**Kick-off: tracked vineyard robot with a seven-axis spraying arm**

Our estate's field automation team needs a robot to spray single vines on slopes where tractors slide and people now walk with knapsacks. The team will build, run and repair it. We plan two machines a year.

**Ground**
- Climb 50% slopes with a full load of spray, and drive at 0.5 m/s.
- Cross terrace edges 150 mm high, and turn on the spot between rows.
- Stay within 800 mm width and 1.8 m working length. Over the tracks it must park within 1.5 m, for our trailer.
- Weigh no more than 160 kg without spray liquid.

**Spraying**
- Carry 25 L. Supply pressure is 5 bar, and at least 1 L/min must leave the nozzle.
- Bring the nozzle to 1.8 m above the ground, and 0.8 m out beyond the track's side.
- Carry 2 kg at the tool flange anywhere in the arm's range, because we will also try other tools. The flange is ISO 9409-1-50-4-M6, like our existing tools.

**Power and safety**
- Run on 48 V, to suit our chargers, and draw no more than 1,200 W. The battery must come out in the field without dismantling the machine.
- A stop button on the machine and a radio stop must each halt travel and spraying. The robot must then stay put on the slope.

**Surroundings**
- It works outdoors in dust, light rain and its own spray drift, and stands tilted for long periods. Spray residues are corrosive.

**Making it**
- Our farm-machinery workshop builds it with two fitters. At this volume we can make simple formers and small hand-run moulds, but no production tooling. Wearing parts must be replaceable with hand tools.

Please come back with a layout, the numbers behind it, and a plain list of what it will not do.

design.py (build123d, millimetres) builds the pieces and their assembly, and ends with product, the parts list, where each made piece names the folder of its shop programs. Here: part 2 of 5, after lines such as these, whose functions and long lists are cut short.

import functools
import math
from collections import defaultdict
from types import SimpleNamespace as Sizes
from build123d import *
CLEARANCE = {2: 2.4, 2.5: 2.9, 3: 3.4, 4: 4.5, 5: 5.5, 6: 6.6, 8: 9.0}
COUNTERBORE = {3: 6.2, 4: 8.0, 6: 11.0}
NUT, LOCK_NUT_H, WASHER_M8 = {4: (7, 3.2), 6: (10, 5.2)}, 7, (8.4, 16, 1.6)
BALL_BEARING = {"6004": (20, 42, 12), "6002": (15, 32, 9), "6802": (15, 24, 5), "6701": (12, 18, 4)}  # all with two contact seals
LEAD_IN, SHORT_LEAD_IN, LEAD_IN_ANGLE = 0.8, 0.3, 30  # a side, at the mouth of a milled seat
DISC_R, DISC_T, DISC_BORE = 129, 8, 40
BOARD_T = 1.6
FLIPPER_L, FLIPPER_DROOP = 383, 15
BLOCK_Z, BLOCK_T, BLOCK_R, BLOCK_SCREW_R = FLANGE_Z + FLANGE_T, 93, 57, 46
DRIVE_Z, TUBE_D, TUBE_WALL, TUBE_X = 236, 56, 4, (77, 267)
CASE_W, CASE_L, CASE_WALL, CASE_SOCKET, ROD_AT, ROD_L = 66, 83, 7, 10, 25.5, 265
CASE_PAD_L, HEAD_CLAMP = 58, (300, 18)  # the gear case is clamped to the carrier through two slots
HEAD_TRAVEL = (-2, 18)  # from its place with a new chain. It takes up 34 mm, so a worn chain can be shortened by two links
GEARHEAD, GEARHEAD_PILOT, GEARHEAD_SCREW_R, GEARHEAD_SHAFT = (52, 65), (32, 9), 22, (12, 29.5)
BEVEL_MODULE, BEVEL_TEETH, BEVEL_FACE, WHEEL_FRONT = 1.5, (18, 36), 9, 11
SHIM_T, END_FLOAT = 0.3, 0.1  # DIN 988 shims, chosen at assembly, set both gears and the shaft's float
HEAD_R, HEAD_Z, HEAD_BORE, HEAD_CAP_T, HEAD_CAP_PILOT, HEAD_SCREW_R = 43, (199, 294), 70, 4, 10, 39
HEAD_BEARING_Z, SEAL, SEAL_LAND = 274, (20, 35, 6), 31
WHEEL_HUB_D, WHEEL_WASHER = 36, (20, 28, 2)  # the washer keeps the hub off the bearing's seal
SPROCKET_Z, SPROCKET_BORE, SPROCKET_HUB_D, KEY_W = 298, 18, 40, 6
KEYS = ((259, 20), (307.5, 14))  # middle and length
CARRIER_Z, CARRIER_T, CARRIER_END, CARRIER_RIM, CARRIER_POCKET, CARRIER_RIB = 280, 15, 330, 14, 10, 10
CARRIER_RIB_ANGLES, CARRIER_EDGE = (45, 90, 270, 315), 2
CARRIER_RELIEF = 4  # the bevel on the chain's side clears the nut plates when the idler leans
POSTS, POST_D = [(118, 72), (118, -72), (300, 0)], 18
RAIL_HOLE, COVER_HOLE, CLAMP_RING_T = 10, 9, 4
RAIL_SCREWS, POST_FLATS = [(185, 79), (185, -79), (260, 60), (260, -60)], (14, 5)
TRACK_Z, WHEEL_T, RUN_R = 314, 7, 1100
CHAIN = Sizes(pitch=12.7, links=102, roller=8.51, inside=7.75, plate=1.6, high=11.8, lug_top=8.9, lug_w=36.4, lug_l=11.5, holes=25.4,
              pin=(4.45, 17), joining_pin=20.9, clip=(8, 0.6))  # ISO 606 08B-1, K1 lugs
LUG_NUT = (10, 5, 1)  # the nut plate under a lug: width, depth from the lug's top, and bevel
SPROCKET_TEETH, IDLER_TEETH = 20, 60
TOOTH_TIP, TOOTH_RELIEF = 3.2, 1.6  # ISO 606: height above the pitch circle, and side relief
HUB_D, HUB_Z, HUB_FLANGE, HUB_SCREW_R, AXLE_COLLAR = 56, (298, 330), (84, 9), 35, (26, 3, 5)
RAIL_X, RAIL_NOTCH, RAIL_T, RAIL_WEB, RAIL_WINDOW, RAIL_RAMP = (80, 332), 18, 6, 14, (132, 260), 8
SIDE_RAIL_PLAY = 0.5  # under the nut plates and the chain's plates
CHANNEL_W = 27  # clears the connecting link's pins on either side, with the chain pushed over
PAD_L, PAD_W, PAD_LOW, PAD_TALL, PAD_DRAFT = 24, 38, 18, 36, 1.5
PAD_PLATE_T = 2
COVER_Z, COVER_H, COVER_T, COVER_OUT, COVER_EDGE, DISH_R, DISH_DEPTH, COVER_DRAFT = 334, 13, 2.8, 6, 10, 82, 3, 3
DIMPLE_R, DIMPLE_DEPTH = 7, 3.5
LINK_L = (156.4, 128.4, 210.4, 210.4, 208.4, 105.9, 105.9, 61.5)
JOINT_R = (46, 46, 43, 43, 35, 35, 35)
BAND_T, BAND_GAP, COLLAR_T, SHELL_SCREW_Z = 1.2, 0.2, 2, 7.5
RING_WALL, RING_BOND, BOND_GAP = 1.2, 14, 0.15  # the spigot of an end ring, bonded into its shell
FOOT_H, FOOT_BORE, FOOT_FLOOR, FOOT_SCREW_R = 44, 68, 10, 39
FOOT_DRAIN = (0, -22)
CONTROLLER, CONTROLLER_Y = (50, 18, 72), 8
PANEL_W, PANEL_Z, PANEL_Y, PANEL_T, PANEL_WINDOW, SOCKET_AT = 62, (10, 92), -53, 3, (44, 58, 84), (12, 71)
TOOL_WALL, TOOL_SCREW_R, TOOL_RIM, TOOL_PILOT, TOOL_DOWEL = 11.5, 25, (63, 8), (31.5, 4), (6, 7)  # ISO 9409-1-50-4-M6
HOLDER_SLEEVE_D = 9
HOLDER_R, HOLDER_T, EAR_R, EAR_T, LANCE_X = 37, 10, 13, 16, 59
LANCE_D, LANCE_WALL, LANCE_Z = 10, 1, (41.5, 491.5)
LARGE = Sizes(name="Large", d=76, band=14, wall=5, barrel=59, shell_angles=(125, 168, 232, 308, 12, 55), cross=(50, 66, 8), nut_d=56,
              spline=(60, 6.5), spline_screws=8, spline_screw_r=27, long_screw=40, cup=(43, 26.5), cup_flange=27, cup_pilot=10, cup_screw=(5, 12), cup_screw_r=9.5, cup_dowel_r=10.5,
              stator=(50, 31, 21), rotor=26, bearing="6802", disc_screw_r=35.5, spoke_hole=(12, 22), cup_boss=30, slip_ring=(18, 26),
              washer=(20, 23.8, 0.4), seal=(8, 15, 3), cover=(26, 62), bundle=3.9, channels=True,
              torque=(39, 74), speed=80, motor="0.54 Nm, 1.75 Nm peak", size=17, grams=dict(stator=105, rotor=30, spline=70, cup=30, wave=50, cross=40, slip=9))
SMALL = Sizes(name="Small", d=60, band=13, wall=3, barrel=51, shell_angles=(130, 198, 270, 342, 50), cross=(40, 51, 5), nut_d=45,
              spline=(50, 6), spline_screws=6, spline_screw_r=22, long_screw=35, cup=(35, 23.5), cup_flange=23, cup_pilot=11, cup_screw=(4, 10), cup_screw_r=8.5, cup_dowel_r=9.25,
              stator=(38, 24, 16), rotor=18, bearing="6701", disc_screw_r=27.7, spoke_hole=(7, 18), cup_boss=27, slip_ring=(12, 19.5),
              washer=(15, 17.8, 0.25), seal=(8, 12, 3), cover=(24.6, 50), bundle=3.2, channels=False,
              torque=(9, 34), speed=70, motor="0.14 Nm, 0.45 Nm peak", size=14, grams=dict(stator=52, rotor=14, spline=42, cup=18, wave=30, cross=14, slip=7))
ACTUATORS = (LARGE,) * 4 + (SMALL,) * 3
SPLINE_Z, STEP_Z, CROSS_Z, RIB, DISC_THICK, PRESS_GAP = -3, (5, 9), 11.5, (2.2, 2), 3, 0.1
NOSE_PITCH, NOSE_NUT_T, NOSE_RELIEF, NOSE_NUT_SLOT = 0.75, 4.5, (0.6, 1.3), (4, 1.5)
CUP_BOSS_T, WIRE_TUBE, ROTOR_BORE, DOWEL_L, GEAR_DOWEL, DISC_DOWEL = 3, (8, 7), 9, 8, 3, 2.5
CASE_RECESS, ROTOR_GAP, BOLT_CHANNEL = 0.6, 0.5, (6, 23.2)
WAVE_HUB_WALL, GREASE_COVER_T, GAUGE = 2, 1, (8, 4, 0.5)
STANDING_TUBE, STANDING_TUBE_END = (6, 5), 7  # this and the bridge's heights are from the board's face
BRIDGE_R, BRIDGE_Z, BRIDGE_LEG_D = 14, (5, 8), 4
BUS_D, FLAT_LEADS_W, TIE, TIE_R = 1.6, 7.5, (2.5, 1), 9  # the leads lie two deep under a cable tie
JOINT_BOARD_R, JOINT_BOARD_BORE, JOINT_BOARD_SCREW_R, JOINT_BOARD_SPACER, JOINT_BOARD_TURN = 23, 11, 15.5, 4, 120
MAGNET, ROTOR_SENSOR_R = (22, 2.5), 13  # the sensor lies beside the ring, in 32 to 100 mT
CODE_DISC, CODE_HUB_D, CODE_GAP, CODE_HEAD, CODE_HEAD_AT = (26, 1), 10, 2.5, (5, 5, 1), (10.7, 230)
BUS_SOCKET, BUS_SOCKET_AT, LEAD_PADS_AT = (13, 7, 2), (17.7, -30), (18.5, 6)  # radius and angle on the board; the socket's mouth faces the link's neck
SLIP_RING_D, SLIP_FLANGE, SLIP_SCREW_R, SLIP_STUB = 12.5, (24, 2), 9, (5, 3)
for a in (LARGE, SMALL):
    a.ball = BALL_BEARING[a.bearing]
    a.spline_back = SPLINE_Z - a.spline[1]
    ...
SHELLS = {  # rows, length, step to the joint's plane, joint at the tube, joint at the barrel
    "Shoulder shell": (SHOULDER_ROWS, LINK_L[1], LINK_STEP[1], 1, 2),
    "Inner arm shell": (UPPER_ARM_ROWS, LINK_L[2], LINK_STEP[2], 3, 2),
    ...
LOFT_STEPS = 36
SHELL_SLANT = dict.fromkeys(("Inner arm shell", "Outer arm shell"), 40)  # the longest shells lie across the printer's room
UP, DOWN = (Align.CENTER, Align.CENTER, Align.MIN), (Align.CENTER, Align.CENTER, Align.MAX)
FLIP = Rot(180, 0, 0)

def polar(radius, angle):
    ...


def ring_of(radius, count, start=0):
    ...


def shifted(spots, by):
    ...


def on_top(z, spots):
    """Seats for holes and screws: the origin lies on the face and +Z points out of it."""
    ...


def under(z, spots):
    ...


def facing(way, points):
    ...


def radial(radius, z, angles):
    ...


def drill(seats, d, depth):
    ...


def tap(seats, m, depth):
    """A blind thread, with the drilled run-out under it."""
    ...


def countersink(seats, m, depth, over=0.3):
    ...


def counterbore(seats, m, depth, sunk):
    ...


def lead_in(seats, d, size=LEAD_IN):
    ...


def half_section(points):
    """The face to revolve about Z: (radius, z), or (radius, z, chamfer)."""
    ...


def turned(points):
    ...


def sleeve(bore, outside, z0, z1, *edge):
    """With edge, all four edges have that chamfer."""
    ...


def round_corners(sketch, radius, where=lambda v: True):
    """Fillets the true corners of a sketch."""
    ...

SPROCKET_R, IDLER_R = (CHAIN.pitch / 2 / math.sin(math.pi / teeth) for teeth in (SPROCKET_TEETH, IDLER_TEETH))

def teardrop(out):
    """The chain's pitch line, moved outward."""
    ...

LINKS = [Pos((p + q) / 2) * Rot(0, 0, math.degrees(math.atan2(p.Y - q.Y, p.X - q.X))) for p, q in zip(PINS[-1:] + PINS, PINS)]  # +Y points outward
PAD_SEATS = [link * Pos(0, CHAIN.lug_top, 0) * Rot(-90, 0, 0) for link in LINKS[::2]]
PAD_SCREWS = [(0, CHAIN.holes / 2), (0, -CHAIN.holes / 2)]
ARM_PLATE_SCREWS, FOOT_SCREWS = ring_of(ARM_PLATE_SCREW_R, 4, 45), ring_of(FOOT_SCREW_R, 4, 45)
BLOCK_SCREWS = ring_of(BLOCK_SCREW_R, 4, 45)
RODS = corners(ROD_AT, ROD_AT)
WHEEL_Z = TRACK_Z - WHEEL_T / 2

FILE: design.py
GEARHEAD_SCREWS, CASE_SCREW = ring_of(GEARHEAD_SCREW_R, 4), radial(CASE_W / 2, CASE_SOCKET / 2 - CASE_L, [0])
HEAD_CLAMPS = [(HEAD_CLAMP[0], side * HEAD_CLAMP[1]) for side in (1, -1)]


def make_gear_case():
    """z = 0 lies on the bevel housing; the gearhead comes in from below, and the pad at +X lies on the carrier."""
    pad = CARRIER_Z - DRIVE_Z
    with BuildPart() as case:
        with BuildSketch():
            RectangleRounded(CASE_W, CASE_W, 2)
        extrude(amount=-CASE_L)
        with BuildSketch():
            RectangleRounded(pad, CASE_W, 2, align=(Align.MIN, Align.CENTER))
        extrude(amount=-CASE_PAD_L)
        tap(facing((1, 0, 0), [(pad, y, x + HEAD_R - FLIPPER_L) for x, y in HEAD_CLAMPS]), 8, 15.5)
        countersink(CASE_SCREW, 3, (CASE_W - TUBE_D) / 2 + 0.5)
        drill(under(-CASE_L, [(0, 0)]), GEARHEAD[0] + 1, CASE_L - CASE_WALL)
        drill(under(-CASE_L, [(0, 0)]), TUBE_D + 0.2, CASE_SOCKET)
        drill(on_top(0, [(0, 0)]), GEARHEAD_PILOT[0], CASE_WALL)
        lead_in(under(-CASE_L, [(0, 0)]), TUBE_D + 0.2)
        lead_in(under(CASE_SOCKET - CASE_L, [(0, 0)]), GEARHEAD[0] + 1, SHORT_LEAD_IN)
        lead_in(under(-CASE_WALL, [(0, 0)]), GEARHEAD_PILOT[0])
        drill(on_top(0, RODS), CLEARANCE[6], CASE_L)
        countersink(on_top(0, GEARHEAD_SCREWS), 5, CASE_WALL)
    return case.part


HEAD_SCREWS = ring_of(HEAD_SCREW_R, 6, 30)


def make_bevel_housing():
    """z = 0 is the pinion's axis."""
    low, high = (z - DRIVE_Z for z in HEAD_Z)
    with BuildPart() as housing:
        with Locations((0, 0, low)):
            Cylinder(HEAD_R, high - low, align=UP)
        with BuildSketch() as boss:
            Circle(HEAD_R)
            Rectangle(HEAD_R, CASE_W, align=(Align.MAX, Align.CENTER))
            round_corners(boss, 10.5, lambda v: v.X > 1 - HEAD_R)
        extrude(amount=CASE_W / 2, both=True)
        seat, (_, outside, width), pilot = HEAD_BEARING_Z - DRIVE_Z, BALL_BEARING["6004"], facing((-1, 0, 0), [(-HEAD_R, 0, 0)])
        drill(under(low, [(0, 0)]), SEAL_LAND, high - low)  # bearing and seal each stop on this land
        for mouth, d, depth in ((under(low, [(0, 0)]), HEAD_BORE, seat - low), (under(seat, [(0, 0)]), outside, width), (on_top(high, [(0, 0)]), *SEAL[1:])):
            drill(mouth, d, depth)
            lead_in(mouth, d)
        drill(pilot, GEARHEAD_PILOT[0], HEAD_R - 20)
        lead_in(pilot, GEARHEAD_PILOT[0], SHORT_LEAD_IN)
        tap(facing((-1, 0, 0), [(-HEAD_R, y, z) for y, z in RODS]), 6, 11)
        tap(under(low, HEAD_SCREWS), 3, 8)
    return housing.part


CAP_RING, CAP_RING_Z, CAP_RING_GROOVE = (67, 2), 4.3, 2.8


def make_bevel_cap():
    """z = 0 lies on the housing."""
    pilot, (_, outside, width) = HEAD_BORE / 2 - 0.02, BALL_BEARING["6002"]
    low, high, floor = CAP_RING_Z - CAP_RING_GROOVE / 2, CAP_RING_Z + CAP_RING_GROOVE / 2, HEAD_CAP_PILOT - width - END_FLOAT - SHIM_T
    with BuildPart() as cap:
        revolve(half_section([(0, -HEAD_CAP_T), (HEAD_R, -HEAD_CAP_T, 1), (HEAD_R, 0), (pilot, 0), (pilot, low), (CAP_RING[0] / 2, low), (CAP_RING[0] / 2, high), (pilot, high),
                              (pilot, HEAD_CAP_PILOT, 0.7), (outside / 2, HEAD_CAP_PILOT, 0.4), (outside / 2, floor), (13, floor), (13, -0.5), (0, -0.5)]), Axis.Z)
        countersink(under(-HEAD_CAP_T, HEAD_SCREWS), 3, HEAD_CAP_T)
    return cap.part


SHAFT_FOOT = HEAD_Z[0] + HEAD_CAP_PILOT - BALL_BEARING["6002"][2]
SHAFT_END, SHAFT_THREAD, KEY_DEPTH = WHEEL_Z + WHEEL_T - 0.2, 15, 3.5
KEY_RADII = (BALL_BEARING["6004"][0] / 2, SPROCKET_BORE / 2)


def make_output_shaft():
    """z = 0 is the pinion's axis."""
    foot, step, end, small, seat = SHAFT_FOOT - DRIVE_Z, SPROCKET_Z - DRIVE_Z, SHAFT_END - DRIVE_Z, BALL_BEARING["6002"], KEY_RADII[0]
    with BuildPart() as shaft:
        revolve(half_section([(0, foot), (small[0] / 2, foot, 0.5), (small[0] / 2, foot + small[2]), (9.5, foot + small[2]), (9.5, 5), (12.5, 5), (12.5, WHEEL_FRONT), (seat, WHEEL_FRONT),
                              (seat, step, 0.5), (KEY_RADII[1] - 0.01, step), (KEY_RADII[1] - 0.01, end, 0.5), (0, end)]), Axis.Z)
        for (middle, length), radius in zip(KEYS, KEY_RADII):
            with BuildSketch(Plane.YZ.offset(radius - KEY_DEPTH)):
                with Locations((0, middle - DRIVE_Z)):
                    SlotOverall(length, KEY_W, rotation=90)
            extrude(amount=KEY_W, mode=Mode.SUBTRACT)
        tap(on_top(end, [(0, 0)]), 6, SHAFT_THREAD)
    return shaft.part


def chain_wheel(teeth, radius):
    """ISO 606 teeth with a tooth on +X: roller seats, and flanks struck from the next seat."""
    seat, tip, step = CHAIN.roller / 2 + 0.1, radius + TOOTH_TIP, 360 / teeth
    flank = CHAIN.pitch - seat
    here, there = Vector(*polar(radius, -step / 2)), Vector(*polar(radius, step / 2))
    root = here + (there - here).normalized() * seat
    lean = math.acos((radius**2 + tip**2 - flank**2) / (2 * radius * tip))
    top = Vector(*polar(tip, step / 2 - math.degrees(lean)))
    crown = there + ((root + top) / 2 - there).normalized() * flank
    other = lambda p: Vector(p.X, -p.Y)
    arcs = [(root, crown, top), (top, Vector(tip, 0), other(top)), (other(top), other(crown), other(root)),
            (other(root), Vector(*polar(radius - seat, step / 2)), root.rotate(Axis.Z, step))]
    return Face(Wire([Edge.make_three_point_arc(*(p.rotate(Axis.Z, k * step) for p in arc)) for k in range(teeth) for arc in arcs]))


RELIEF_RUN = TOOTH_RELIEF / math.tan(math.radians(LEAD_IN_ANGLE))


def relieve_teeth(radius, z):
    """Bevels both sides of a wheel that lies on z, so that its teeth find their way into a chain that is pushed over."""
    tip = radius + TOOTH_TIP
    for face, way in ((z, 1), (z + WHEEL_T, -1)):
        revolve(half_section([(tip - RELIEF_RUN, face), (tip + RELIEF_RUN, face), (tip + RELIEF_RUN, face + 2 * way * TOOTH_RELIEF)]), Axis.Z, mode=Mode.SUBTRACT)


def make_sprocket():
    """z = 0 is the hub's face."""
    hub = WHEEL_Z - SPROCKET_Z
    with BuildPart() as sprocket:
        Cylinder(SPROCKET_HUB_D / 2, hub, align=UP)
        extrude(Pos(0, 0, hub) * chain_wheel(SPROCKET_TEETH, SPROCKET_R), WHEEL_T, dir=(0, 0, 1))
        relieve_teeth(SPROCKET_R, hub)
        drill(under(0, [(0, 0)]), SPROCKET_BORE, hub + WHEEL_T)
        Box(SPROCKET_BORE / 2 + 2.8, KEY_W, hub + WHEEL_T, align=(Align.MIN, Align.CENTER, Align.MIN), mode=Mode.SUBTRACT)  # DIN 6885 keyway
    return sprocket.part


END_WASHER = (26, 3)


def make_end_washer():
    return sleeve(CLEARANCE[6], END_WASHER[0], 0, END_WASHER[1])


def carrier_pockets():
    with BuildSketch() as pockets:
        add(teardrop(COVER_OUT - CARRIER_RIM))
        with Locations((POSTS[2][0] - POST_D, 0)):
            Rectangle(FLIPPER_L, 4 * DISC_R, align=(Align.MIN, Align.CENTER), mode=Mode.SUBTRACT)
        Circle(BLOCK_R + 3, mode=Mode.SUBTRACT)
        for angle in CARRIER_RIB_ANGLES:
            Rectangle(2 * DISC_R, CARRIER_RIB, rotation=angle, align=(Align.MIN, Align.CENTER), mode=Mode.SUBTRACT)
        with Locations((POSTS[0][0], 0)):
            Rectangle(POST_D + 6, 4 * DISC_R, mode=Mode.SUBTRACT)
        with Locations((BLOCK_R, 0)):
            Rectangle(FLIPPER_L, CARRIER_RIB, align=(Align.MIN, Align.CENTER), mode=Mode.SUBTRACT)
        round_corners(pockets, 8.5)
    return pockets.sketch


CARRIER_EYES, CARRIER_EYE_D = [(205, 38), (205, -38)], 24


def make_carrier():
    """z = 0 lies on the pivot block."""
    with BuildPart() as carrier:
        with BuildSketch() as outline:
            add(teardrop(COVER_OUT))
            with Locations((CARRIER_END, 0)):
                Rectangle(FLIPPER_L, 4 * DISC_R, align=(Align.MIN, Align.CENTER), mode=Mode.SUBTRACT)
            round_corners(outline, 15)
        extrude(amount=CARRIER_T, dir=(0, 0, 1))
        chamfer(carrier.edges().group_by(Axis.Z)[0], CARRIER_EDGE)
        chamfer(carrier.edges().group_by(Axis.Z)[-1], CARRIER_RELIEF)
        extrude(carrier_pockets(), CARRIER_POCKET, dir=(0, 0, 1), mode=Mode.SUBTRACT)
        drill(under(0, CARRIER_EYES), CARRIER_EYE_D, CARRIER_T)
        counterbore(on_top(CARRIER_T, BLOCK_SCREWS), 6, CARRIER_T, 7)
        counterbore(under(0, POSTS), 6, CARRIER_T, 7)
        countersink(under(CARRIER_POCKET, RAIL_SCREWS), 6, CARRIER_T - CARRIER_POCKET)
        with BuildSketch():
            with Locations(*shifted(HEAD_CLAMPS, (sum(HEAD_TRAVEL) / 2, 0))):
                SlotCenterToCenter(HEAD_TRAVEL[1] - HEAD_TRAVEL[0], CLEARANCE[8])
        extrude(amount=CARRIER_T, mode=Mode.SUBTRACT)
        drill(on_top(CARRIER_T, [(0, 0)]), AXLE_COLLAR[0], AXLE_COLLAR[1])
        lead_in(on_top(CARRIER_T, [(0, 0)]), AXLE_COLLAR[0], SHORT_LEAD_IN)
        drill(on_top(CARRIER_T, [(0, 0)]), 8, CARRIER_T)
    return carrier.part


IDLER_BEARING_Z = CARRIER_Z + CARRIER_T + AXLE_COLLAR[2]
HUB_SCREWS = ring_of(HUB_SCREW_R, 4, 45)


def make_idler_axle():
    """z = 0 is the shoulder under the bearings."""
    (collar, sunk, proud), (bore, _, width) = AXLE_COLLAR, BALL_BEARING["6004"]
    return turned([(CLEARANCE[8] / 2, -sunk - proud), (collar / 2 - 0.02, -sunk - proud, 0.5), (collar / 2 - 0.02, 0), (bore / 2, 0), (bore / 2, 2 * width - 0.1, 0.5), (CLEARANCE[8] / 2, 2 * width - 0.1)])


def make_axle_washer():
    return sleeve(CLEARANCE[8], END_WASHER[0], 0, END_WASHER[1])


HUB_CLIP = (44.5, 1.75)  # DIN 472 for a 42 bore


def make_idler_hub():
    """z = 0 is the shoulder under the bearings."""
    (low, high), face = (z - IDLER_BEARING_Z for z in HUB_Z), WHEEL_Z - IDLER_BEARING_Z
    seat, top = BALL_BEARING["6004"][1] / 2, 2 * BALL_BEARING["6004"][2]
    with BuildPart() as hub:
        revolve(half_section([(seat - 3, low), (HUB_D / 2, low, 0.5), (HUB_D / 2, face - HUB_FLANGE[1]), (HUB_FLANGE[0] / 2, face - HUB_FLANGE[1]), (HUB_FLANGE[0] / 2, face), (HUB_D / 2 - 0.03, face),
                              (HUB_D / 2 - 0.03, high, 0.5), (seat, high, 0.5), (seat, top + HUB_CLIP[1] + 0.1), (HUB_CLIP[0] / 2, top + HUB_CLIP[1] + 0.1), (HUB_CLIP[0] / 2, top), (seat, top), (seat, 0), (seat - 3, 0)]), Axis.Z)
        drill(on_top(face, HUB_SCREWS), 6, HUB_FLANGE[1])
    return hub.part


def make_idler():
    """With the flipper raised the robot stands on it, and it takes the side load of steering."""
    with BuildPart() as idler:
        extrude(chain_wheel(IDLER_TEETH, IDLER_R), WHEEL_T, dir=(0, 0, 1))
        relieve_teeth(IDLER_R, 0)
        drill(on_top(WHEEL_T, [(0, 0)]), HUB_D, WHEEL_T)
        drill(on_top(WHEEL_T, HUB_SCREWS), CLEARANCE[6], WHEEL_T)
        drill(on_top(WHEEL_T, ring_of(76, 8, 22.5)), 40, WHEEL_T)
    return idler.part


def rail_outline(out):
    """A rail's edge lies so far outside the pitch line. Its notches leave room for the drive head's clamp screws and their key."""
    with BuildSketch() as outline:
        add(teardrop(out))
        with Locations((sum(RAIL_X) / 2, 0)):
            Rectangle(RAIL_X[1] - RAIL_X[0], 4 * DISC_R, mode=Mode.INTERSECT)
        Circle(IDLER_R + 6, mode=Mode.SUBTRACT)
        round_corners(outline, RAIL_RAMP, lambda v: v.X > RAIL_X[1] - 1)
        with Locations(*shifted(HEAD_CLAMPS, (HEAD_TRAVEL[0] + RAIL_NOTCH, 0))):
            SlotCenterToCenter(2 * RAIL_NOTCH, RAIL_NOTCH, mode=Mode.SUBTRACT)
        round_corners(outline, 4)
    return outline.sketch


RAIL_EDGE = -CHAIN.roller / 2 - 0.05


def rail_window():
    with BuildSketch() as window:
        add(teardrop(RAIL_EDGE - RAIL_WEB))
        with Locations((sum(RAIL_WINDOW) / 2, 0)):
            Rectangle(RAIL_WINDOW[1] - RAIL_WINDOW[0], 4 * DISC_R, mode=Mode.INTERSECT)
        with Locations(Location((0, 0), 180)):
            Circle(IDLER_R + 6 + RAIL_WEB, mode=Mode.SUBTRACT)
        with Locations(*[Location((x, y), math.copysign(90, y)) for x, y in RAIL_SCREWS]):
            Circle(RAIL_WEB, mode=Mode.SUBTRACT)
        round_corners(window, 6)
    return window.sketch


def make_chain_rail():
    """A frame of hard plate. The rollers carry the robot's weight on its edge, and the chain's inner plates straddle it and take the side load."""
    with BuildPart() as rail:
        extrude(rail_outline(RAIL_EDGE), RAIL_T, dir=(0, 0, 1))
        extrude(rail_window(), RAIL_T, dir=(0, 0, 1), mode=Mode.SUBTRACT)
        drill(on_top(RAIL_T, POSTS + RAIL_SCREWS), RAIL_HOLE, RAIL_T)
    return rail.part


RAILS_Z = (CARRIER_Z + CARRIER_T, 2 * TRACK_Z - CARRIER_Z - CARRIER_T)
SIDE_RAIL_T, SIDE_RAIL_WALL = (TRACK_Z - RAILS_Z[0] - width / 2 for width in (RAIL_T, CHANNEL_W))


def make_side_rail():
    """One on each side of the chain rail. It carries nothing until a block tips sideways and its nut plate meets the edge."""
    with BuildPart() as rail:
        extrude(rail_outline(CHAIN.lug_top - LUG_NUT[1] - SIDE_RAIL_PLAY), SIDE_RAIL_T, dir=(0, 0, 1))
        with BuildSketch(Plane.XY.offset(SIDE_RAIL_WALL)):
            add(teardrop(CHAIN.lug_top))
            add(teardrop(-CHAIN.high / 2 - SIDE_RAIL_PLAY), mode=Mode.SUBTRACT)
        extrude(amount=SIDE_RAIL_T, dir=(0, 0, 1), mode=Mode.SUBTRACT)
        extrude(rail_window(), SIDE_RAIL_T, dir=(0, 0, 1), mode=Mode.SUBTRACT)
        drill(on_top(SIDE_RAIL_T, POSTS + RAIL_SCREWS), RAIL_HOLE, SIDE_RAIL_T)
    return rail.part


RAIL_GRIP, POST_TAP, POST_COLLAR = RAILS_Z[1] - RAILS_Z[0], 14, COVER_Z + COVER_H - DIMPLE_DEPTH - COVER_T - RAILS_Z[1]


def rail_post(collar, nose):
    """z = 0 lies under its collar. The shank goes through the three rails and the nose through the cover, and they take the screws' preload."""
    shank, tip = RAIL_HOLE / 2 - 0.05, COVER_HOLE / 2 - 0.15
    end = [(tip, collar), (tip, collar + nose, 0.2)] if nose else []
    with BuildPart() as post:
        revolve(half_section([(0, -RAIL_GRIP), (shank, -RAIL_GRIP, 0.5), (shank, 0), (POST_D / 2, 0), (POST_D / 2, collar), *end, (0, collar + nose)]), Axis.Z)
        tap(under(-RAIL_GRIP, [(0, 0)]) + on_top(collar + nose, [(0, 0)] * bool(nose)), 6, POST_TAP)
        with Locations(*on_top(collar, [(side * (POST_FLATS[0] + POST_D) / 2, 0) for side in (1, -1)])):
            Box(POST_D, POST_D, POST_FLATS[1], align=DOWN, mode=Mode.SUBTRACT)
    return post.part


def make_rail_spacer():
    return rail_post(POST_COLLAR, 0)


def make_cover_post():
    return rail_post(POST_COLLAR, COVER_T)


def make_clamp_ring():
    """Spreads the screws' preload over the idler."""
    with BuildPart() as ring:
        add(sleeve(HUB_D + 0.6, HUB_FLANGE[0] + 4, 0, CLAMP_RING_T))
        drill(on_top(CLAMP_RING_T, HUB_SCREWS), CLEARANCE[6], CLAMP_RING_T)
    return ring.part


def cover_body(inset):
    """The cover's outside, or with inset its inside; z = 0 is the rim."""
    with BuildPart() as body:
        extrude(teardrop(COVER_OUT - inset), COVER_H - inset, dir=(0, 0, 1), taper=COVER_DRAFT)
        fillet(body.edges().group_by(Axis.Z)[-1], COVER_EDGE - inset)
        with BuildSketch(Plane.XZ) as dish:
            rim, top = DISH_R + inset * math.tan(math.radians(15)), COVER_H - inset
            slope = DISH_DEPTH / math.tan(math.radians(30))
            Polygon((0, top - DISH_DEPTH), (rim - slope, top - DISH_DEPTH), (rim + slope, top + DISH_DEPTH), (0, top + DISH_DEPTH), align=None)
        revolve(axis=Axis.Z, mode=Mode.SUBTRACT)
        floor = DIMPLE_R + inset * math.tan(math.radians(22.5))
        with Locations(*on_top(top - DIMPLE_DEPTH, POSTS)):
            Cone(floor, floor + 2 * DIMPLE_DEPTH, 2 * DIMPLE_DEPTH, align=UP, mode=Mode.SUBTRACT)
    return body.part


def make_flipper_cover():
    outside, inside = cover_body(0), cover_body(COVER_T)
    with BuildPart() as cover:
        add(outside)
        add(inside, mode=Mode.SUBTRACT)
        drill(on_top(COVER_H, POSTS), COVER_HOLE, COVER_H)
    return cover.part


def make_pad(height):
    """The rubber that is vulcanised onto a block plate; z = 0 is the plate's face."""
    with BuildPart() as pad:
        with BuildSketch():
            Rectangle(PAD_L, PAD_W)
        extrude(amount=height - PAD_PLATE_T, taper=PAD_DRAFT)
        chamfer(pad.edges().group_by(Axis.Z)[-1].filter_by(Axis.X), 1)
        drill(under(0, PAD_SCREWS), COUNTERBORE[4], height)
    return pad.part


def make_block_plate():
    with BuildPart() as plate:
        Box(PAD_L, PAD_W, PAD_PLATE_T, align=UP)
        drill(on_top(PAD_PLATE_T, PAD_SCREWS), CLEARANCE[4], PAD_PLATE_T)
    return plate.part


LUG_SEATS = [seat * screw for seat in PAD_SEATS for screw in on_top(0, PAD_SCREWS)]


def make_chain():
    """Roller chain with a bent lug and a nut plate on each outer plate; z = 0 is its middle. The first link is the connecting link."""
    inner, outer = CHAIN.inside / 2 + CHAIN.plate, CHAIN.inside / 2 + 2 * CHAIN.plate
    with BuildPart() as inner_link:
        with BuildSketch(Plane.XY.offset(CHAIN.inside / 2)):
            SlotCenterToCenter(CHAIN.pitch, CHAIN.high)
        extrude(amount=CHAIN.plate)
        mirror(about=Plane.XY)
        with Locations((CHAIN.pitch / 2, 0), (-CHAIN.pitch / 2, 0)):
            Cylinder(CHAIN.roller / 2, CHAIN.inside)
    with BuildPart() as outer_plate:
        with BuildSketch(Plane.XY.offset(inner)):
            SlotCenterToCenter(CHAIN.pitch, CHAIN.high - 1)
        extrude(amount=CHAIN.plate)
        with BuildSketch(Plane.YZ):
            top = CHAIN.lug_top
            Polygon((0, inner), (top, inner), (top, CHAIN.lug_w / 2), (top - CHAIN.plate, CHAIN.lug_w / 2), (top - CHAIN.plate, outer), (0, outer), align=None)
        extrude(amount=CHAIN.lug_l / 2, both=True)
        with BuildSketch(Plane.XY.offset(CHAIN.holes / 2)) as nut:
            with Locations((0, top)):
                Rectangle(CHAIN.lug_l, LUG_NUT[1], align=(Align.CENTER, Align.MAX))
            chamfer(nut.vertices().group_by(Axis.Y)[0], LUG_NUT[2])
        extrude(amount=LUG_NUT[0] / 2, both=True)
        drill(facing((0, 1, 0), [(0, top, CHAIN.holes / 2)]), 4, LUG_NUT[1])
    pins, (pin_d, pin_l) = [(CHAIN.pitch / 2, 0), (-CHAIN.pitch / 2, 0)], CHAIN.pin
    with BuildPart() as outer_link:
        add([outer_plate.part, outer_plate.part.mirror(Plane.XY)])
        with Locations(*pins):
            Cylinder(pin_d / 2, pin_l)
    with BuildPart() as connecting_link:
        add(outer_link.part)
        with Locations(*on_top(-pin_l / 2, pins)):
            Cylinder(pin_d / 2, CHAIN.joining_pin, align=UP)
        with BuildSketch(Plane.XY.offset(outer)):
            SlotCenterToCenter(CHAIN.pitch, CHAIN.clip[0])
        extrude(amount=CHAIN.clip[1])
    return (LINKS[0] * connecting_link.part).fuse(*[link * outer_link.part for link in LINKS[2::2]], *[link * inner_link.part for link in LINKS[1::2]])


def make_bevel_gear(teeth, mate, front, back, hub_d, bore, key):
    """The cones' apex is the origin; a tooth lies on +X."""
    cone, reach = math.atan2(teeth, mate), BEVEL_MODULE * math.hypot(teeth, mate) / 2
    along, out = Vector(math.sin(cone), 0, math.cos(cone)), Vector(math.cos(cone), 0, -math.sin(cone))
    radius, small = reach * math.tan(cone), 1 - BEVEL_FACE / reach
    base, involute = radius * math.cos(math.radians(20)), lambda angle: math.tan(angle) - angle
    half = lambda r: (math.pi * BEVEL_MODULE / 4 - 0.08) / radius + involute(math.radians(20)) - involute(math.acos(min(base / r, 1)))
    flank = [(r * math.cos(half(r)) - radius, r * math.sin(half(r))) for r in (radius + BEVEL_MODULE * h for h in (-1.4, -0.5, 0.2, 0.95))]
    heel = [along * reach + out * h + Vector(0, side * w, 0) for side in (1, -1) for h, w in flank[::side]]
    tooth = Solid.make_loft([Wire.make_polygon([p * size for p in heel]) for size in (0.995, small + 0.005)], ruled=True)
    root, rim = along * reach - out * 1.25 * BEVEL_MODULE, along * reach - out * 2.6 * BEVEL_MODULE
    toe = root * small
    with BuildPart() as gear:
        revolve(half_section([(bore / 2, front), (toe.X - 1, front), (toe.X, toe.Z), (root.X, root.Z), (rim.X, rim.Z), (hub_d / 2, rim.Z), (hub_d / 2, back), (bore / 2, back)]), Axis.Z)
        with PolarLocations(0, teeth):
            add(tooth)
        with Locations((0, 0, back)):
            Box(bore / 2 + key[1], key[0], key[2], align=(Align.MIN, Align.CENTER, Align.MAX), mode=Mode.SUBTRACT)
    return gear.part


GEARHEAD_FACE = HEAD_R + CASE_WALL  # from the cones' apex
GEARHEAD_SHOULDER = (15, GEARHEAD_PILOT[1] + 0.3)
PINION_KEY, PINION_KEY_AT = (12, 4), Pos(GEARHEAD_SHAFT[0] / 2 - 2.5, 0, GEARHEAD_PILOT[1] + 8)
WHEEL_BACK, PINION_BACK, PINION_HUB_D = HEAD_BEARING_Z - DRIVE_Z - WHEEL_WASHER[2] - SHIM_T, GEARHEAD_FACE - GEARHEAD_SHOULDER[1] - SHIM_T, 20
PINION_SCREW = radial(PINION_HUB_D / 2, PINION_BACK - 5, [180])


def make_bevel_wheel():
    return make_bevel_gear(*BEVEL_TEETH[::-1], WHEEL_FRONT, WHEEL_BACK, WHEEL_HUB_D, 2 * KEY_RADII[0], (KEY_W, 2.8, WHEEL_BACK))


def make_bevel_pinion():
    blank = make_bevel_gear(*BEVEL_TEETH, 20, PINION_BACK, PINION_HUB_D, GEARHEAD_SHAFT[0] + 0.04, (4, 1.8, 14))
    with BuildPart() as pinion:
        add(blank)
        drill(PINION_SCREW, 4, PINION_HUB_D / 2)
    return pinion.part


def make_gearhead():
    """z = 0 is the mounting face."""
    bore = GEARHEAD_SHOULDER[0] / 2 + 0.05
    with BuildPart() as head:
        revolve(half_section([(0, -GEARHEAD[1]), (GEARHEAD[0] / 2, -GEARHEAD[1]), (GEARHEAD[0] / 2, 0), (GEARHEAD_PILOT[0] / 2 - 0.01, 0), (GEARHEAD_PILOT[0] / 2 - 0.01, GEARHEAD_PILOT[1]),
                              (bore, GEARHEAD_PILOT[1]), (bore, -10), (16, -10), (16, -18), (0, -18)]), Axis.Z)
        drill(on_top(0, GEARHEAD_SCREWS), 5, 10)
    return head.part


def make_gearhead_shaft():
    r, (neck, shoulder) = GEARHEAD_SHAFT[0] / 2, GEARHEAD_SHOULDER
    with BuildPart() as shaft:
        revolve(half_section([(0, -17.9), (15.9, -17.9), (15.9, -10.1), (neck / 2, -10.1), (neck / 2, shoulder), (r, shoulder), (r, GEARHEAD_SHAFT[1], 0.5), (0, GEARHEAD_SHAFT[1])]), Axis.Z)
        with Locations(PINION_KEY_AT):
            add(make_key(*PINION_KEY), mode=Mode.SUBTRACT)
    return shaft.part


# ---------------------------------------------------------------- arm actuators
def lip_radius(joint):
    return JOINT_R[joint - 1] - BAND_T - BAND_GAP


def spline_screws(a):
    return ring_of(a.spline_screw_r, a.spline_screws, 180 / a.spline_screws)


def bolt_channels(a):
    return ring_of(BOLT_CHANNEL[1], a.spline_screws, 180 / a.spline_screws)


def disc_screws(a):
    return ring_of(a.disc_screw_r, 8, 22.5)


def cup_screws(a):
    return ring_of(a.cup_screw_r, 6)


def spline_dowels(a):
    return ring_of(a.spline_screw_r, 2)


def disc_dowels(a):
    return ring_of(a.disc_screw_r, 2)


def cup_dowels(a):
    return ring_of(a.cup_dowel_r, 2, 30)


JOINT_BOARD_SCREWS, LEAD_HOLE = ring_of(JOINT_BOARD_SCREW_R, 3, 90), (polar(JOINT_BOARD_SCREW_R, -90 - JOINT_BOARD_TURN), 4.2)
SLIP_SCREWS = ring_of(SLIP_SCREW_R, 2, 90)
GAP_RING_CORD, GAP_RING_Z, DOWEL_SUNK = 1.5, 2.5, 5  # a dowel goes so far into the piece that holds it
DIAMOND_SHANK, DIAMOND_D, DIAMOND_LAND, DIAMOND_W = 4.8, 2.96, 1, 2.2  # the gears' dowels; each head has 0.05 of room along the gear's radius and 0.02 across it


def gap_ring_bore(a):
    return a.cross[1] - 2.5


def nose_thread(a):
    return a.cross_top - 0.3 + NOSE_RELIEF[1], a.nose_top

def make_joint_housing(a):
    """Its step is set back where the shell's screws end."""
    r, nose, step, groove = a.d / 2 - 0.02, a.cross[0] / 2, a.cross[1] / 2 - 0.25, gap_ring_bore(a) / 2
    inside, pocket, (relief, tip), neck = a.cup[0] / 2 + 0.7, a.spline[0] / 2 + 0.01, nose_thread(a), nose - NOSE_RELIEF[0]
    with BuildPart() as housing:
        revolve(half_section([(pocket, -a.band, 0.4), (r, -a.band, 0.7), (r, -COLLAR_T), (r + 2.5, -COLLAR_T), (r + 2.5, -0.3), (step, -0.3),
                              (step, GAP_RING_Z - 1), (groove, GAP_RING_Z - 1), (groove, GAP_RING_Z + 1), (step, GAP_RING_Z + 1), (step, STEP_Z[0], 0.5),
                              (step - 1.25, STEP_Z[0]), (step - 1.25, STEP_Z[1]), (nose + 2, STEP_Z[1]), (nose + 2, CROSS_Z), (nose, CROSS_Z),
                              (nose, relief - NOSE_RELIEF[1]), (neck, relief - NOSE_RELIEF[1]), (neck, relief), (nose, relief),
                              (nose, tip, 0.5), (inside, tip), (inside, SPLINE_Z), (pocket, SPLINE_Z)]), Axis.Z)
        tap(under(SPLINE_Z, spline_screws(a)), 3, 7.5)
        drill(under(SPLINE_Z, spline_dowels(a)), GEAR_DOWEL, DOWEL_SUNK + 1)
        drill([FLIP * seat for seat in radial(r, SHELL_SCREW_Z, a.shell_angles)], 3, r - pocket + 0.5)
    return housing.part


def make_nose_nut(a):
    """Clamps the crossed-roller bearing's inner ring; a peg socket turns it."""
    with BuildPart() as nut:
        add(sleeve(a.cross[0], a.nut_d, 0, NOSE_NUT_T))
        with Locations(Pos(0, 0, NOSE_NUT_T), Location((0, 0, NOSE_NUT_T), 90)):
            Box(a.d, *NOSE_NUT_SLOT, align=DOWN, mode=Mode.SUBTRACT)
    return nut.part


def make_output_ring(a):
    r, seat = a.d / 2 - 0.02, a.cross[1] / 2
    throat, low = seat - RIB[0], CROSS_Z - RIB[1]
    with BuildPart() as ring:
        revolve(half_section([(seat, 0.3, 0.5), (r + 2.5, 0.3), (r + 2.5, COLLAR_T), (r, COLLAR_T), (r, a.ring_top, 0.5), (seat, a.ring_top, 0.4),
                              (seat, CROSS_Z), (throat, CROSS_Z), (throat, low), (seat, low)]), Axis.Z)
        tap(on_top(a.ring_top, disc_screws(a)), 2.5, 6)
        drill(on_top(a.ring_top, disc_dowels(a)), DISC_DOWEL, DOWEL_SUNK + 1)
        drill(radial(r, SHELL_SCREW_Z, a.shell_angles), 3, r - seat + 0.5)
    return ring.part


TUBE_SEAT = WIRE_TUBE[0] + 0.03


def make_torque_disc(a):
    """Its spigot centres the flexspline, its skirt clamps the bearing's outer ring, and the spokes between its holes carry the strain gauges."""
    r, skirt, throat, pilot, end = a.d / 2 - 0.02, a.cross[1] / 2 - 0.03, a.cross[1] / 2 - RIB[0], a.cup_pilot / 2 - 0.005, a.cup_top - CUP_BOSS_T + 0.5
    with BuildPart() as disc:
        revolve(half_section([(TUBE_SEAT / 2, end), (pilot, end, 0.3), (pilot, a.cup_top), (a.cup_boss / 2, a.cup_top, 0.3), (a.cup_boss / 2, a.disc_low), (throat, a.disc_low),
                              (throat, a.cross_top), (skirt, a.cross_top, 0.3), (skirt, a.disc_low), (r, a.disc_low), (r, a.top, 0.3), (TUBE_SEAT / 2, a.top)]), Axis.Z)
        drill(on_top(a.top, disc_screws(a)), CLEARANCE[2.5], DISC_THICK)
        drill(on_top(a.top, disc_dowels(a)), DISC_DOWEL, DISC_THICK)
        drill(on_top(a.top, cup_screws(a)), a.cup_screw[0], a.top - a.cup_top)
        drill(under(a.cup_top, cup_dowels(a)), GEAR_DOWEL, DOWEL_SUNK + 1)
        drill(on_top(a.top, ring_of(a.spoke_hole[1], 6)), a.spoke_hole[0], DISC_THICK)
        tap(on_top(a.top, SLIP_SCREWS), 2, 5)
    return disc.part


def make_motor_case(a):
    r, stator, seat, seat_back = a.spline[0] / 2 - 0.01, a.stator[0] / 2 + 0.02, a.ball[1] / 2, a.front_bearing - a.ball[2]
    with BuildPart() as case:
        revolve(half_section([(stator, a.case_back, 0.3), (r, a.case_back), (r, a.spline_back, 0.4), (a.cup[0] / 2 + 1, a.spline_back), (a.cup[0] / 2 + 1, a.spline_back - CASE_RECESS),
                              (seat - 1, a.spline_back - CASE_RECESS), (seat - 1, a.front_bearing), (seat, a.front_bearing), (seat, seat_back, 0.3), (seat + 2, seat_back),
                              (seat + 2, a.stator_top), (stator, a.stator_top)]), Axis.Z)
        drill(on_top(a.spline_back, spline_screws(a)), CLEARANCE[3], a.spline_back - a.case_back)
        if a.channels:  # where the bolts pass close to the stator, their holes open into its bore
            drill(under(a.case_back, bolt_channels(a)), BOLT_CHANNEL[0], a.stator_top - a.case_back)
    return case.part


def make_motor_cap(a):
    """The rear bearing slides in it, on the wave washer."""
    r, pilot, seat, lip = a.spline[0] / 2 - 0.01, a.stator[0] / 2, a.ball[1] / 2 + 0.005, a.washer[0] / 2
    with BuildPart() as cap:
        revolve(half_section([(lip, a.cap_back), (r, a.cap_back), (r, a.case_back), (pilot, a.case_back), (pilot, a.stator_back), (seat + 2, a.stator_back),
                              (seat + 2, a.rear_bearing), (seat, a.rear_bearing, 0.3), (seat, a.washer_seat), (lip, a.washer_seat)]), Axis.Z)
        drill(under(a.cap_back, spline_screws(a)), CLEARANCE[3], a.case_back - a.cap_back)
        drill(under(a.cap_back, JOINT_BOARD_SCREWS), 2, a.stator_back - a.cap_back)
        drill(under(a.cap_back, [LEAD_HOLE[0]]), LEAD_HOLE[1], a.rear_bearing - a.cap_back)
    return cap.part


def rotor_span(a):
    return a.rear_bearing + ROTOR_GAP, a.front_bearing - a.ball[2] - ROTOR_GAP


def make_rotor_shaft(a):
    """The bearings' inner rings are tight on it (k5); the rear outer ring floats."""
    r, (low, high), end = a.ball[0] / 2 + 0.005, rotor_span(a), a.cap_back - 0.3 - MAGNET[1]
    return turned([(ROTOR_BORE / 2, end), (r, end, 0.3), (r, a.rear_bearing), (r + 0.9, a.rear_bearing), (r + 0.9, low), (a.rotor / 2 - 0.02, low, 0.3), (a.rotor / 2 - 0.02, high, 0.3), (r + 0.9, high),
                   (r + 0.9, a.front_bearing - a.ball[2]), (r, a.front_bearing - a.ball[2]), (r, SPLINE_Z, 0.3), (ROTOR_BORE / 2, SPLINE_Z)])


def make_wire_tube(a):
    """Turns with the output and carries the code disc; the gear's seal runs on it."""
    return sleeve(*WIRE_TUBE[::-1], a.tube_end, a.top, 0.2)


def make_standing_tube(a):
    """Holds the slip ring's rotor still, and keeps its leads off the wire tube that turns round them."""
    return sleeve(*STANDING_TUBE[::-1], a.board - BOARD_T - STANDING_TUBE_END + 0.3, a.top - 0.5, 0.2)


TIE_SEAT = Rot(0, 0, LEAD_PADS_AT[1]) * Pos(TIE_R, 0, BRIDGE_Z[0] + TIE[1])


def make_lead_bridge():
    """Stands on the board's screws over the code disc. It carries the standing tube, and the leads are tied to its back; z = 0 is the board's face."""
    (low, high), (tie_w, tie_t) = BRIDGE_Z, TIE
    legs = [(x, -y) for x, y in JOINT_BOARD_SCREWS]
    with BuildPart() as bridge:
        with BuildSketch(Plane.XY.offset(low)):
            Circle(BRIDGE_R)
            with PolarLocations(JOINT_BOARD_SCREW_R / 2, 3, -90):
                SlotCenterToCenter(JOINT_BOARD_SCREW_R, BRIDGE_LEG_D + 1)
            Circle(STANDING_TUBE[1] / 2 - 0.1, mode=Mode.SUBTRACT)
        extrude(amount=high - low)
        fillet(bridge.faces().sort_by(Axis.Z)[-1].inner_wires()[0].edges(), 0.9)
        with Locations(*legs):
            Cylinder(BRIDGE_LEG_D / 2, low, align=UP)
        drill(on_top(high, legs), CLEARANCE[2], high)
        drill(under(low, [(0, 0)]), STANDING_TUBE[0] + 0.2, STANDING_TUBE_END - low)
        with Locations(TIE_SEAT):
            Box(tie_w + 0.5, FLAT_LEADS_W, 2 * tie_t, align=DOWN, mode=Mode.SUBTRACT)
            with GridLocations(0, FLAT_LEADS_W + tie_t + 0.5, 1, 2):
                Box(tie_w + 0.5, tie_t + 0.5, high, mode=Mode.SUBTRACT)
    return bridge.part


def make_lead_tie():
    """As it is drawn tight; z = 0 is the floor of the bridge's groove."""
    (width, thick), grip = TIE, BRIDGE_Z[1] - BRIDGE_Z[0] - TIE[1] + BUS_D + 0.1
    with BuildPart() as tie:
        with BuildSketch(Plane.YZ):
            with Locations((0, grip / 2)):
                RectangleRounded(FLAT_LEADS_W + 2 * thick, grip + 2 * thick, thick)
                Rectangle(FLAT_LEADS_W, grip, mode=Mode.SUBTRACT)
        extrude(amount=width / 2, both=True)
        with Locations((0, FLAT_LEADS_W / 2, grip - BUS_D)):
            Box(4.5, 4, 3.5, align=(Align.CENTER, Align.MIN, Align.MIN))
    return tie.part


def make_grease_cover(a):
    """Shuts the torque disc's holes, and is too soft to take torque from the spokes. Its notch lies on a spoke, round the gauge."""
    with BuildPart() as cover:
        with BuildSketch():
            Circle(a.cover[1] / 2)
            Circle(a.cover[0] / 2, mode=Mode.SUBTRACT)
            RectangleRounded(a.spoke_hole[1] + GAUGE[0] / 2 + 0.5, GAUGE[1] + 1, 0.5, rotation=30, align=(Align.MIN, Align.CENTER), mode=Mode.SUBTRACT)
        extrude(amount=GREASE_COVER_T)
    return cover.part


def make_joint_board():
    with BuildPart() as board:
        Cylinder(JOINT_BOARD_R, BOARD_T, align=UP)
        drill(on_top(BOARD_T, [(0, 0)]), JOINT_BOARD_BORE, BOARD_T)
        drill(on_top(BOARD_T, [(x, -y) for x, y in JOINT_BOARD_SCREWS]), 2.2, BOARD_T)
    return board.part


def make_cover_band(joint):
    """A slit ring that springs over the shells' screws. Its lower half lies on a lip, its upper half runs clear of the other."""
    r, lip, half = JOINT_R[joint - 1], lip_radius(joint), ACTUATORS[joint - 1].band - 0.3
    with BuildPart() as band:
        revolve(half_section([(lip, -half), (r, -half, 0.3), (r, half, 0.3), (r - BAND_T + 0.1, half), (r - BAND_T + 0.1, 0), (lip, 0)]), Axis.Z)
        Box(r, 0.5, 2 * half, rotation=(0, 0, 30), align=(Align.MIN, Align.CENTER, Align.CENTER), mode=Mode.SUBTRACT)
    return band.part


def make_circular_spline(a):
    with BuildPart() as spline:
        add(sleeve(a.cup[0] + 0.2, a.spline[0], a.spline_back, SPLINE_Z))
        drill(on_top(SPLINE_Z, spline_screws(a)), CLEARANCE[3], a.spline[1])
        drill(on_top(SPLINE_Z, spline_dowels(a)), GEAR_DOWEL, a.spline[1])
    return spline.part


def make_flexspline(a):
    r, boss, bore = a.cup[0] / 2, a.cup_flange / 2, a.cup_pilot / 2
    with BuildPart() as cup:
        revolve(half_section([(r - 0.5, a.spline_back), (r, a.spline_back), (r, a.cup_top - 1, 1), (boss, a.cup_top - 1), (boss, a.cup_top), (bore, a.cup_top), (bore, a.cup_top - CUP_BOSS_T),
                              (boss, a.cup_top - CUP_BOSS_T), (boss, a.cup_top - 1.5), (r - 0.5, a.cup_top - 1.5, 0.8)]), Axis.Z)
        drill(on_top(a.cup_top, cup_screws(a)), CLEARANCE[a.cup_screw[0]], CUP_BOSS_T)
        drill(on_top(a.cup_top, cup_dowels(a)), GEAR_DOWEL, CUP_BOSS_T)
    return cup.part


def make_wave_generator(a):
    """Its hub is bored to the rotor shaft, stands past that shaft's end, and holds the seal."""
    bore, cam, top = a.ball[0] / 2 + 0.02, a.cup[0] / 2 - 0.6, SPLINE_Z + a.seal[2] + 0.5
    hub = a.ball[0] / 2 + WAVE_HUB_WALL
    return turned([(bore, a.spline_back, 0.3), (cam, a.spline_back), (cam, SPLINE_Z), (hub, SPLINE_Z), (hub, top), (bore, top, 0.4)])


def make_code_disc():
    """z = 0 is the wire tube's end; the hub is pushed on through the board."""
    bore, (d, thick), hub = WIRE_TUBE[0] / 2 - 0.05, CODE_DISC, CODE_DISC[1] + CODE_GAP + BOARD_T
    return turned([(bore, 0), (d / 2, 0), (d / 2, thick), (CODE_HUB_D / 2, thick), (CODE_HUB_D / 2, hub), (bore, hub, 0.3)])


def make_bus_socket():
    """With its plug; the mouth faces -Y, and the latch is its key."""
    with BuildPart() as socket:
        Box(*BUS_SOCKET, align=UP)
        with Locations((0, -BUS_SOCKET[1] / 2, BUS_SOCKET[2])):
            with GridLocations(BUS_SOCKET[0] - 3, 0, 2, 1):
                Box(1, 6, 1, mode=Mode.SUBTRACT)
    return socket.part


def make_slip_ring_case(a):
    """z = 0 is the flange's face."""
    stub, (flange, thick), length = SLIP_STUB[0] / 2 + 0.05, SLIP_FLANGE, a.slip_ring[1]
    with BuildPart() as case:
        revolve(half_section([(stub, 0), (flange / 2, 0), (flange / 2, thick), (SLIP_RING_D / 2, thick), (SLIP_RING_D / 2, length, 0.5), (0, length),
                              (0, length - 2), (4.05, length - 2), (4.05, thick), (stub, thick)]), Axis.Z)
        drill(on_top(thick, SLIP_SCREWS), CLEARANCE[2], thick)
    return case.part


def make_slip_ring_rotor(a):
    (d, proud), low, high = SLIP_STUB, SLIP_FLANGE[1] + 0.05, a.slip_ring[1] - 2.05
    return turned([(0, -proud), (d / 2 - 0.03, -proud, 0.3), (d / 2 - 0.03, low), (4, low), (4, high), (0, high)])


def make_cross_ring(a, outer):
    """One ring of the crossed-roller bearing; the two meet on a vee."""
    bore, outside, width = a.cross
    middle, edge = (bore + outside) / 4 + (0.05 if outer else -0.05), outside / 2 if outer else bore / 2
    return turned([(edge, 0), (middle, 0), (middle, width / 2 - 1), (middle + 1, width / 2), (middle, width / 2 + 1), (middle, width), (edge, width)])


# ---------------------------------------------------------------- arm shells
def eased(rows, z):
    """The row at z, on curves that pass through the given rows and never overshoot them."""
    z = min(max(z, rows[0][0]), rows[-1][0])
    rates = [[(v - u) / (q[0] - p[0]) for u, v in zip(p, q)] for p, q in zip(rows, rows[1:])]
    level = [1] + [0] * (len(rows[0]) - 1)
    slopes = [level, *([2 * u * v / (u + v) if u * v > 0 else 0 for u, v in zip(p, q)] for p, q in zip(rates, rates[1:])), level]
    k = max(k for k in range(len(rows) - 1) if rows[k][0] <= z)
    h = rows[k + 1][0] - rows[k][0]
    t = (z - rows[k][0]) / h
    return [(1 + 2 * t) * (1 - t) ** 2 * u + t * (1 - t) ** 2 * h * p + t * t * (3 - 2 * t) * v + t * t * (t - 1) * h * q for u, v, p, q in zip(rows[k], rows[k + 1], slopes[k], slopes[k + 1])]


def link_section(z, half, low, edge, high, full):
    """A back and an underside that meet at the side edges: a circle at the tube, a D at the barrel."""
    turns = [math.pi * k / 16 for k in range(17)]
    rise = lambda t: math.sin(t) * (1 + full * 0.3 * math.cos(t) ** 2)
    back = [Vector(half * math.cos(t), edge + (high - edge) * rise(t), z) for t in turns]
    belly = [Vector(-half * ((1 - full) * math.cos(t) + full * (1 - 2 * t / math.pi)), edge - (edge - low) * math.sin(t), z) for t in turns]
    rate = (high - edge) * (1 + full * 0.3)
    return (Edge.make_spline(back, [Vector(0, rate, 0), Vector(0, -rate, 0)], parameters=turns, scale=False),
            Edge.make_spline(belly, [Vector(2 * full * half / math.pi, side * (low - edge), 0) for side in (1, -1)], parameters=turns, scale=False))


def link_body(rows, length, wall):
    """A neck lofted through the rows, which ends in half a barrel; with wall, the room inside it."""
    start, sections = rows[0][0] + wall, []
    for k in range(LOFT_STEPS + 1):
        z, half, low, edge, high, full = eased(rows, start + (length - start) * k / LOFT_STEPS)
        low = max(eased(rows, z + wall * math.sin(t / 6))[2] + wall * math.cos(t / 6) for t in range(9))
        sections.append(Wire(link_section(z, half - wall, low, max(edge + wall * full, low), high - wall, full)))
    neck = Solid.make_loft(sections)
    _, half, low, _, high, _ = rows[-1]
    back = link_section(length, half - wall, low + wall, low + wall, high - wall, 1)[0].trim(0, 0.5)
    quarter = Face(Wire([back, Edge.make_line(back @ 1, (0, low + wall, length)), Edge.make_line((0, low + wall, length), back @ 0)]))
    return neck.fuse(Solid.revolve(quarter, 180, Axis((0, 0, length), (0, -1, 0))))


def barrel_seat(name):
    """The plane of a shell's bending joint, with +Z into its barrel and +Y along the link."""
    _, length, step, _, _ = SHELLS[name]
    return Plane(origin=(0, -step, length), x_dir=(-1, 0, 0), z_dir=(0, 1, 0)).location


def shell_screws(joint):
    return radial(lip_radius(joint) - (0.1 if JOINT_R[joint - 1] < JOINT_R[0] else 0.8), SHELL_SCREW_Z, ACTUATORS[joint - 1].shell_angles)


def make_end_ring(joint):
    """Bonded into each end of a shell. It fits an actuator, carries the radial screws, and leads the motor's heat out to the band."""
    a, lip = ACTUATORS[joint - 1], lip_radius(joint)
    bore, end = a.d / 2, a.band + RING_BOND
    with BuildPart() as ring:
        revolve(half_section([(bore, COLLAR_T, 0.5), (lip, COLLAR_T), (lip, a.band), (bore + RING_WALL, a.band), (bore + RING_WALL, end, 0.4), (bore, end)]), Axis.Z)
        countersink(shell_screws(joint), 3, lip - bore + 0.5, over=1)
    return ring.part


def add_socket(seat, joint):
    """The end of a shell that takes an end ring, with room for the actuator's output beyond it."""
    a = ACTUATORS[joint - 1]
    bore, room, end = a.d / 2 + RING_WALL + BOND_GAP, a.d / 2 + 0.4, a.band + RING_BOND + 0.3
    add(seat * Solid.make_cylinder(JOINT_R[joint - 1] - 2, RING_BOND - 1, Plane.XY.offset(a.band + 1)))
    add(seat * Solid.revolve(half_section([(0, 0), (bore + 1, 0), (bore + 1, a.band - 0.5), (bore, a.band + 0.5), (bore, end), (room, end + 1), (room, a.top + 3.3),
                                           (a.d / 2 - 8, a.top + 6.5), (0, a.top + 6.5)]), 360, Axis.Z), mode=Mode.SUBTRACT)


@functools.cache
def make_link_shell(name):
    rows, length, step, tube_joint, barrel_joint = SHELLS[name]
    a = ACTUATORS[barrel_joint - 1]
    rows = rows + [(length, JOINT_R[barrel_joint - 1], a.band - step, a.band - step, a.barrel - step, 1)]
    outside, inside = link_body(rows, length, 0), link_body(rows, length, a.wall)
    with BuildPart() as shell:
        add(outside)
        add(inside, mode=Mode.SUBTRACT)
        add_socket(Location(), tube_joint)
        add_socket(barrel_seat(name), barrel_joint)
        Cylinder(SLIP_RING_D / 2 + 1, ACTUATORS[tube_joint - 1].top + ACTUATORS[tube_joint - 1].slip_ring[1] + 1, align=UP, mode=Mode.SUBTRACT)
    with BuildPart() as laid:
        add(shell.part, rotation=(0, SHELL_SLANT.get(name, 0), 0))
    return laid.part


BASE_SCREWS, BASE_SCREW_GRIP, INSERT = ring_of(FOOT_SCREW_R, 8, 22.5), 17, (5, 8)
CONTROLLER_SCREWS = [(16, CONTROLLER_Y), (-16, CONTROLLER_Y)]
PANEL_SCREWS = [(0, -JOINT_R[0], 20), (0, -JOINT_R[0], 34)]


def make_foot():
    r = JOINT_R[0]
    with BuildPart() as foot:
        revolve(half_section([(0, 0), (r, 0, 0.5), (r, FOOT_H, 0.3), (FOOT_BORE / 2, FOOT_H, 0.5), (FOOT_BORE / 2, FOOT_FLOOR), (0, FOOT_FLOOR)]), Axis.Z)
        tap(under(0, FOOT_SCREWS), 6, 13)
        counterbore(under(0, BASE_SCREWS), 4, FOOT_H, FOOT_H - BASE_SCREW_GRIP)
        countersink(under(0, CONTROLLER_SCREWS), 4, FOOT_FLOOR)
        drill(under(0, [FOOT_DRAIN]), CLEARANCE[4], FOOT_FLOOR)
        drill(facing((0, -1, 0), PANEL_SCREWS), 4, r - FOOT_BORE / 2 + 0.5)
    return foot.part


def make_base_shell():
    """z = 0 is the foot's underside."""
    r, inside, top = JOINT_R[0], JOINT_R[0] - LARGE.wall, LINK_L[0] - LARGE.band
    with BuildPart() as shell:
        revolve(half_section([(FOOT_BORE / 2, FOOT_H), (r, FOOT_H, 0.3), (r, top), (LARGE.d / 2, top), (inside, top - 6), (inside, FOOT_H + 16), (FOOT_BORE / 2, FOOT_H + 11)]), Axis.Z)
        add_socket(Pos(0, 0, LINK_L[0]) * FLIP, 1)
        drill(under(FOOT_H, BASE_SCREWS), INSERT[0], INSERT[1] + 2)
        with BuildSketch(Plane.XZ):
            with Locations((0, sum(PANEL_WINDOW[1:]) / 2)):
                RectangleRounded(PANEL_WINDOW[0], PANEL_WINDOW[2] - PANEL_WINDOW[1], 10)
        extrude(amount=r, mode=Mode.SUBTRACT)
    return shell.part


SOCKETS = [(side * SOCKET_AT[0], PANEL_Y, SOCKET_AT[1]) for side in (1, -1)]
SOCKET_D, SOCKET_BEHIND, SOCKET_PROUD = 12, 12, 10


def make_connector_panel():
    with BuildPart() as panel:
        with BuildSketch(Plane.XZ.offset(-PANEL_Y)):
            with Locations((0, sum(PANEL_Z) / 2)):
                RectangleRounded(PANEL_W, PANEL_Z[1] - PANEL_Z[0], 6)
        extrude(amount=-15)
        Cylinder(JOINT_R[0], PANEL_Z[1], align=UP, mode=Mode.SUBTRACT)
        with BuildSketch(Plane.XZ.offset(-PANEL_Y - PANEL_T)):
            with Locations((0, SOCKET_AT[1])):
                RectangleRounded(PANEL_WINDOW[0], PANEL_WINDOW[2] - PANEL_WINDOW[1], 10)
        extrude(amount=-15, mode=Mode.SUBTRACT)
        drill(facing((0, -1, 0), SOCKETS), SOCKET_D + 0.3, PANEL_T)
        countersink(facing((0, -1, 0), [(x, PANEL_Y, z) for x, _, z in PANEL_SCREWS]), 4, 8)
    return panel.part


TOOL_SCREWS = ring_of(TOOL_SCREW_R, 4, 45)
BUTTON_D, BUTTON_Z, BUTTON_DOT = 10, 44.5, (2.5, 1)
BUTTON_DOTS = radial(JOINT_R[6], BUTTON_Z, (60, 300))


def make_interface():
    """The last link, which hides the motor of its own joint; z = 0 is that joint's plane."""
    r, lip, bore, end = JOINT_R[6], lip_radius(7), SMALL.d / 2, LINK_L[7]
    with BuildPart() as module:
        revolve(half_section([(bore, COLLAR_T, 0.5), (lip, COLLAR_T), (lip, SMALL.band), (r, SMALL.band), (r, end - TOOL_RIM[1], 1), (TOOL_RIM[0] / 2, end - TOOL_RIM[1]), (TOOL_RIM[0] / 2, end, 0.5),
                              (TOOL_PILOT[0] / 2, end, 0.3), (TOOL_PILOT[0] / 2, end - TOOL_PILOT[1]),
                              (0, end - TOOL_PILOT[1]), (0, end - TOOL_WALL), (bore, end - TOOL_WALL)]), Axis.Z)
        drill(on_top(end, TOOL_SCREWS), 6, TOOL_WALL)
        drill(on_top(end, [(TOOL_SCREW_R, 0)]), *TOOL_DOWEL)
        countersink(shell_screws(7), 3, lip - bore + 0.5)
        drill(radial(r, BUTTON_Z, (90, 270)), BUTTON_D, r - bore + 1)
        drill(BUTTON_DOTS, *BUTTON_DOT)
    return module.part


CLAMP_SCREW, CLAMP_NUT_Y = (LANCE_X + LANCE_D / 2 + 5, 7.5), 4.5


def make_lance_holder():
    with BuildPart() as holder:
        with BuildSketch() as plate:
            Circle(HOLDER_R)
            Rectangle(LANCE_X, 2 * EAR_R - 2, align=(Align.MIN, Align.CENTER))
            round_corners(plate, 10, lambda v: v.X < LANCE_X - 1)
        extrude(amount=HOLDER_T)
        with BuildSketch():
            with Locations((LANCE_X, 0)):
                Circle(EAR_R)
                Rectangle(EAR_R + 3, 2 * CLAMP_SCREW[1], align=(Align.MIN, Align.CENTER))
        extrude(amount=EAR_T)
        drill(on_top(EAR_T, [(LANCE_X, 0)]), LANCE_D, EAR_T)
        with Locations((LANCE_X, 0, 0)):
            Box(EAR_R + 3, 1.5, EAR_T, align=(Align.MIN, Align.CENTER, Align.MIN), mode=Mode.SUBTRACT)
        for side in (1, -1):
            seat = facing((0, side, 0), [(CLAMP_SCREW[0], side * CLAMP_SCREW[1], EAR_T / 2)])
            drill(seat, CLEARANCE[4], CLAMP_SCREW[1])
            drill([seat[0] * Pos(0, 0, EAR_R)], 8.6, EAR_R)
        with BuildSketch(Plane.XZ.offset(CLAMP_NUT_Y)):
            with Locations((CLAMP_SCREW[0], EAR_T / 2)):
                RegularPolygon(NUT[4][0] / 2 + 0.15, 6, major_radius=False, rotation=30)
        extrude(amount=EAR_R, mode=Mode.SUBTRACT)
        drill(on_top(HOLDER_T, TOOL_SCREWS), HOLDER_SLEEVE_D + 0.2, HOLDER_T)
        drill(on_top(HOLDER_T, [(0, 0)]), TOOL_PILOT[0], HOLDER_T)
    return holder.part


def make_lance():
    return sleeve(LANCE_D - 2 * LANCE_WALL, LANCE_D, 0, LANCE_Z[1] - LANCE_Z[0])
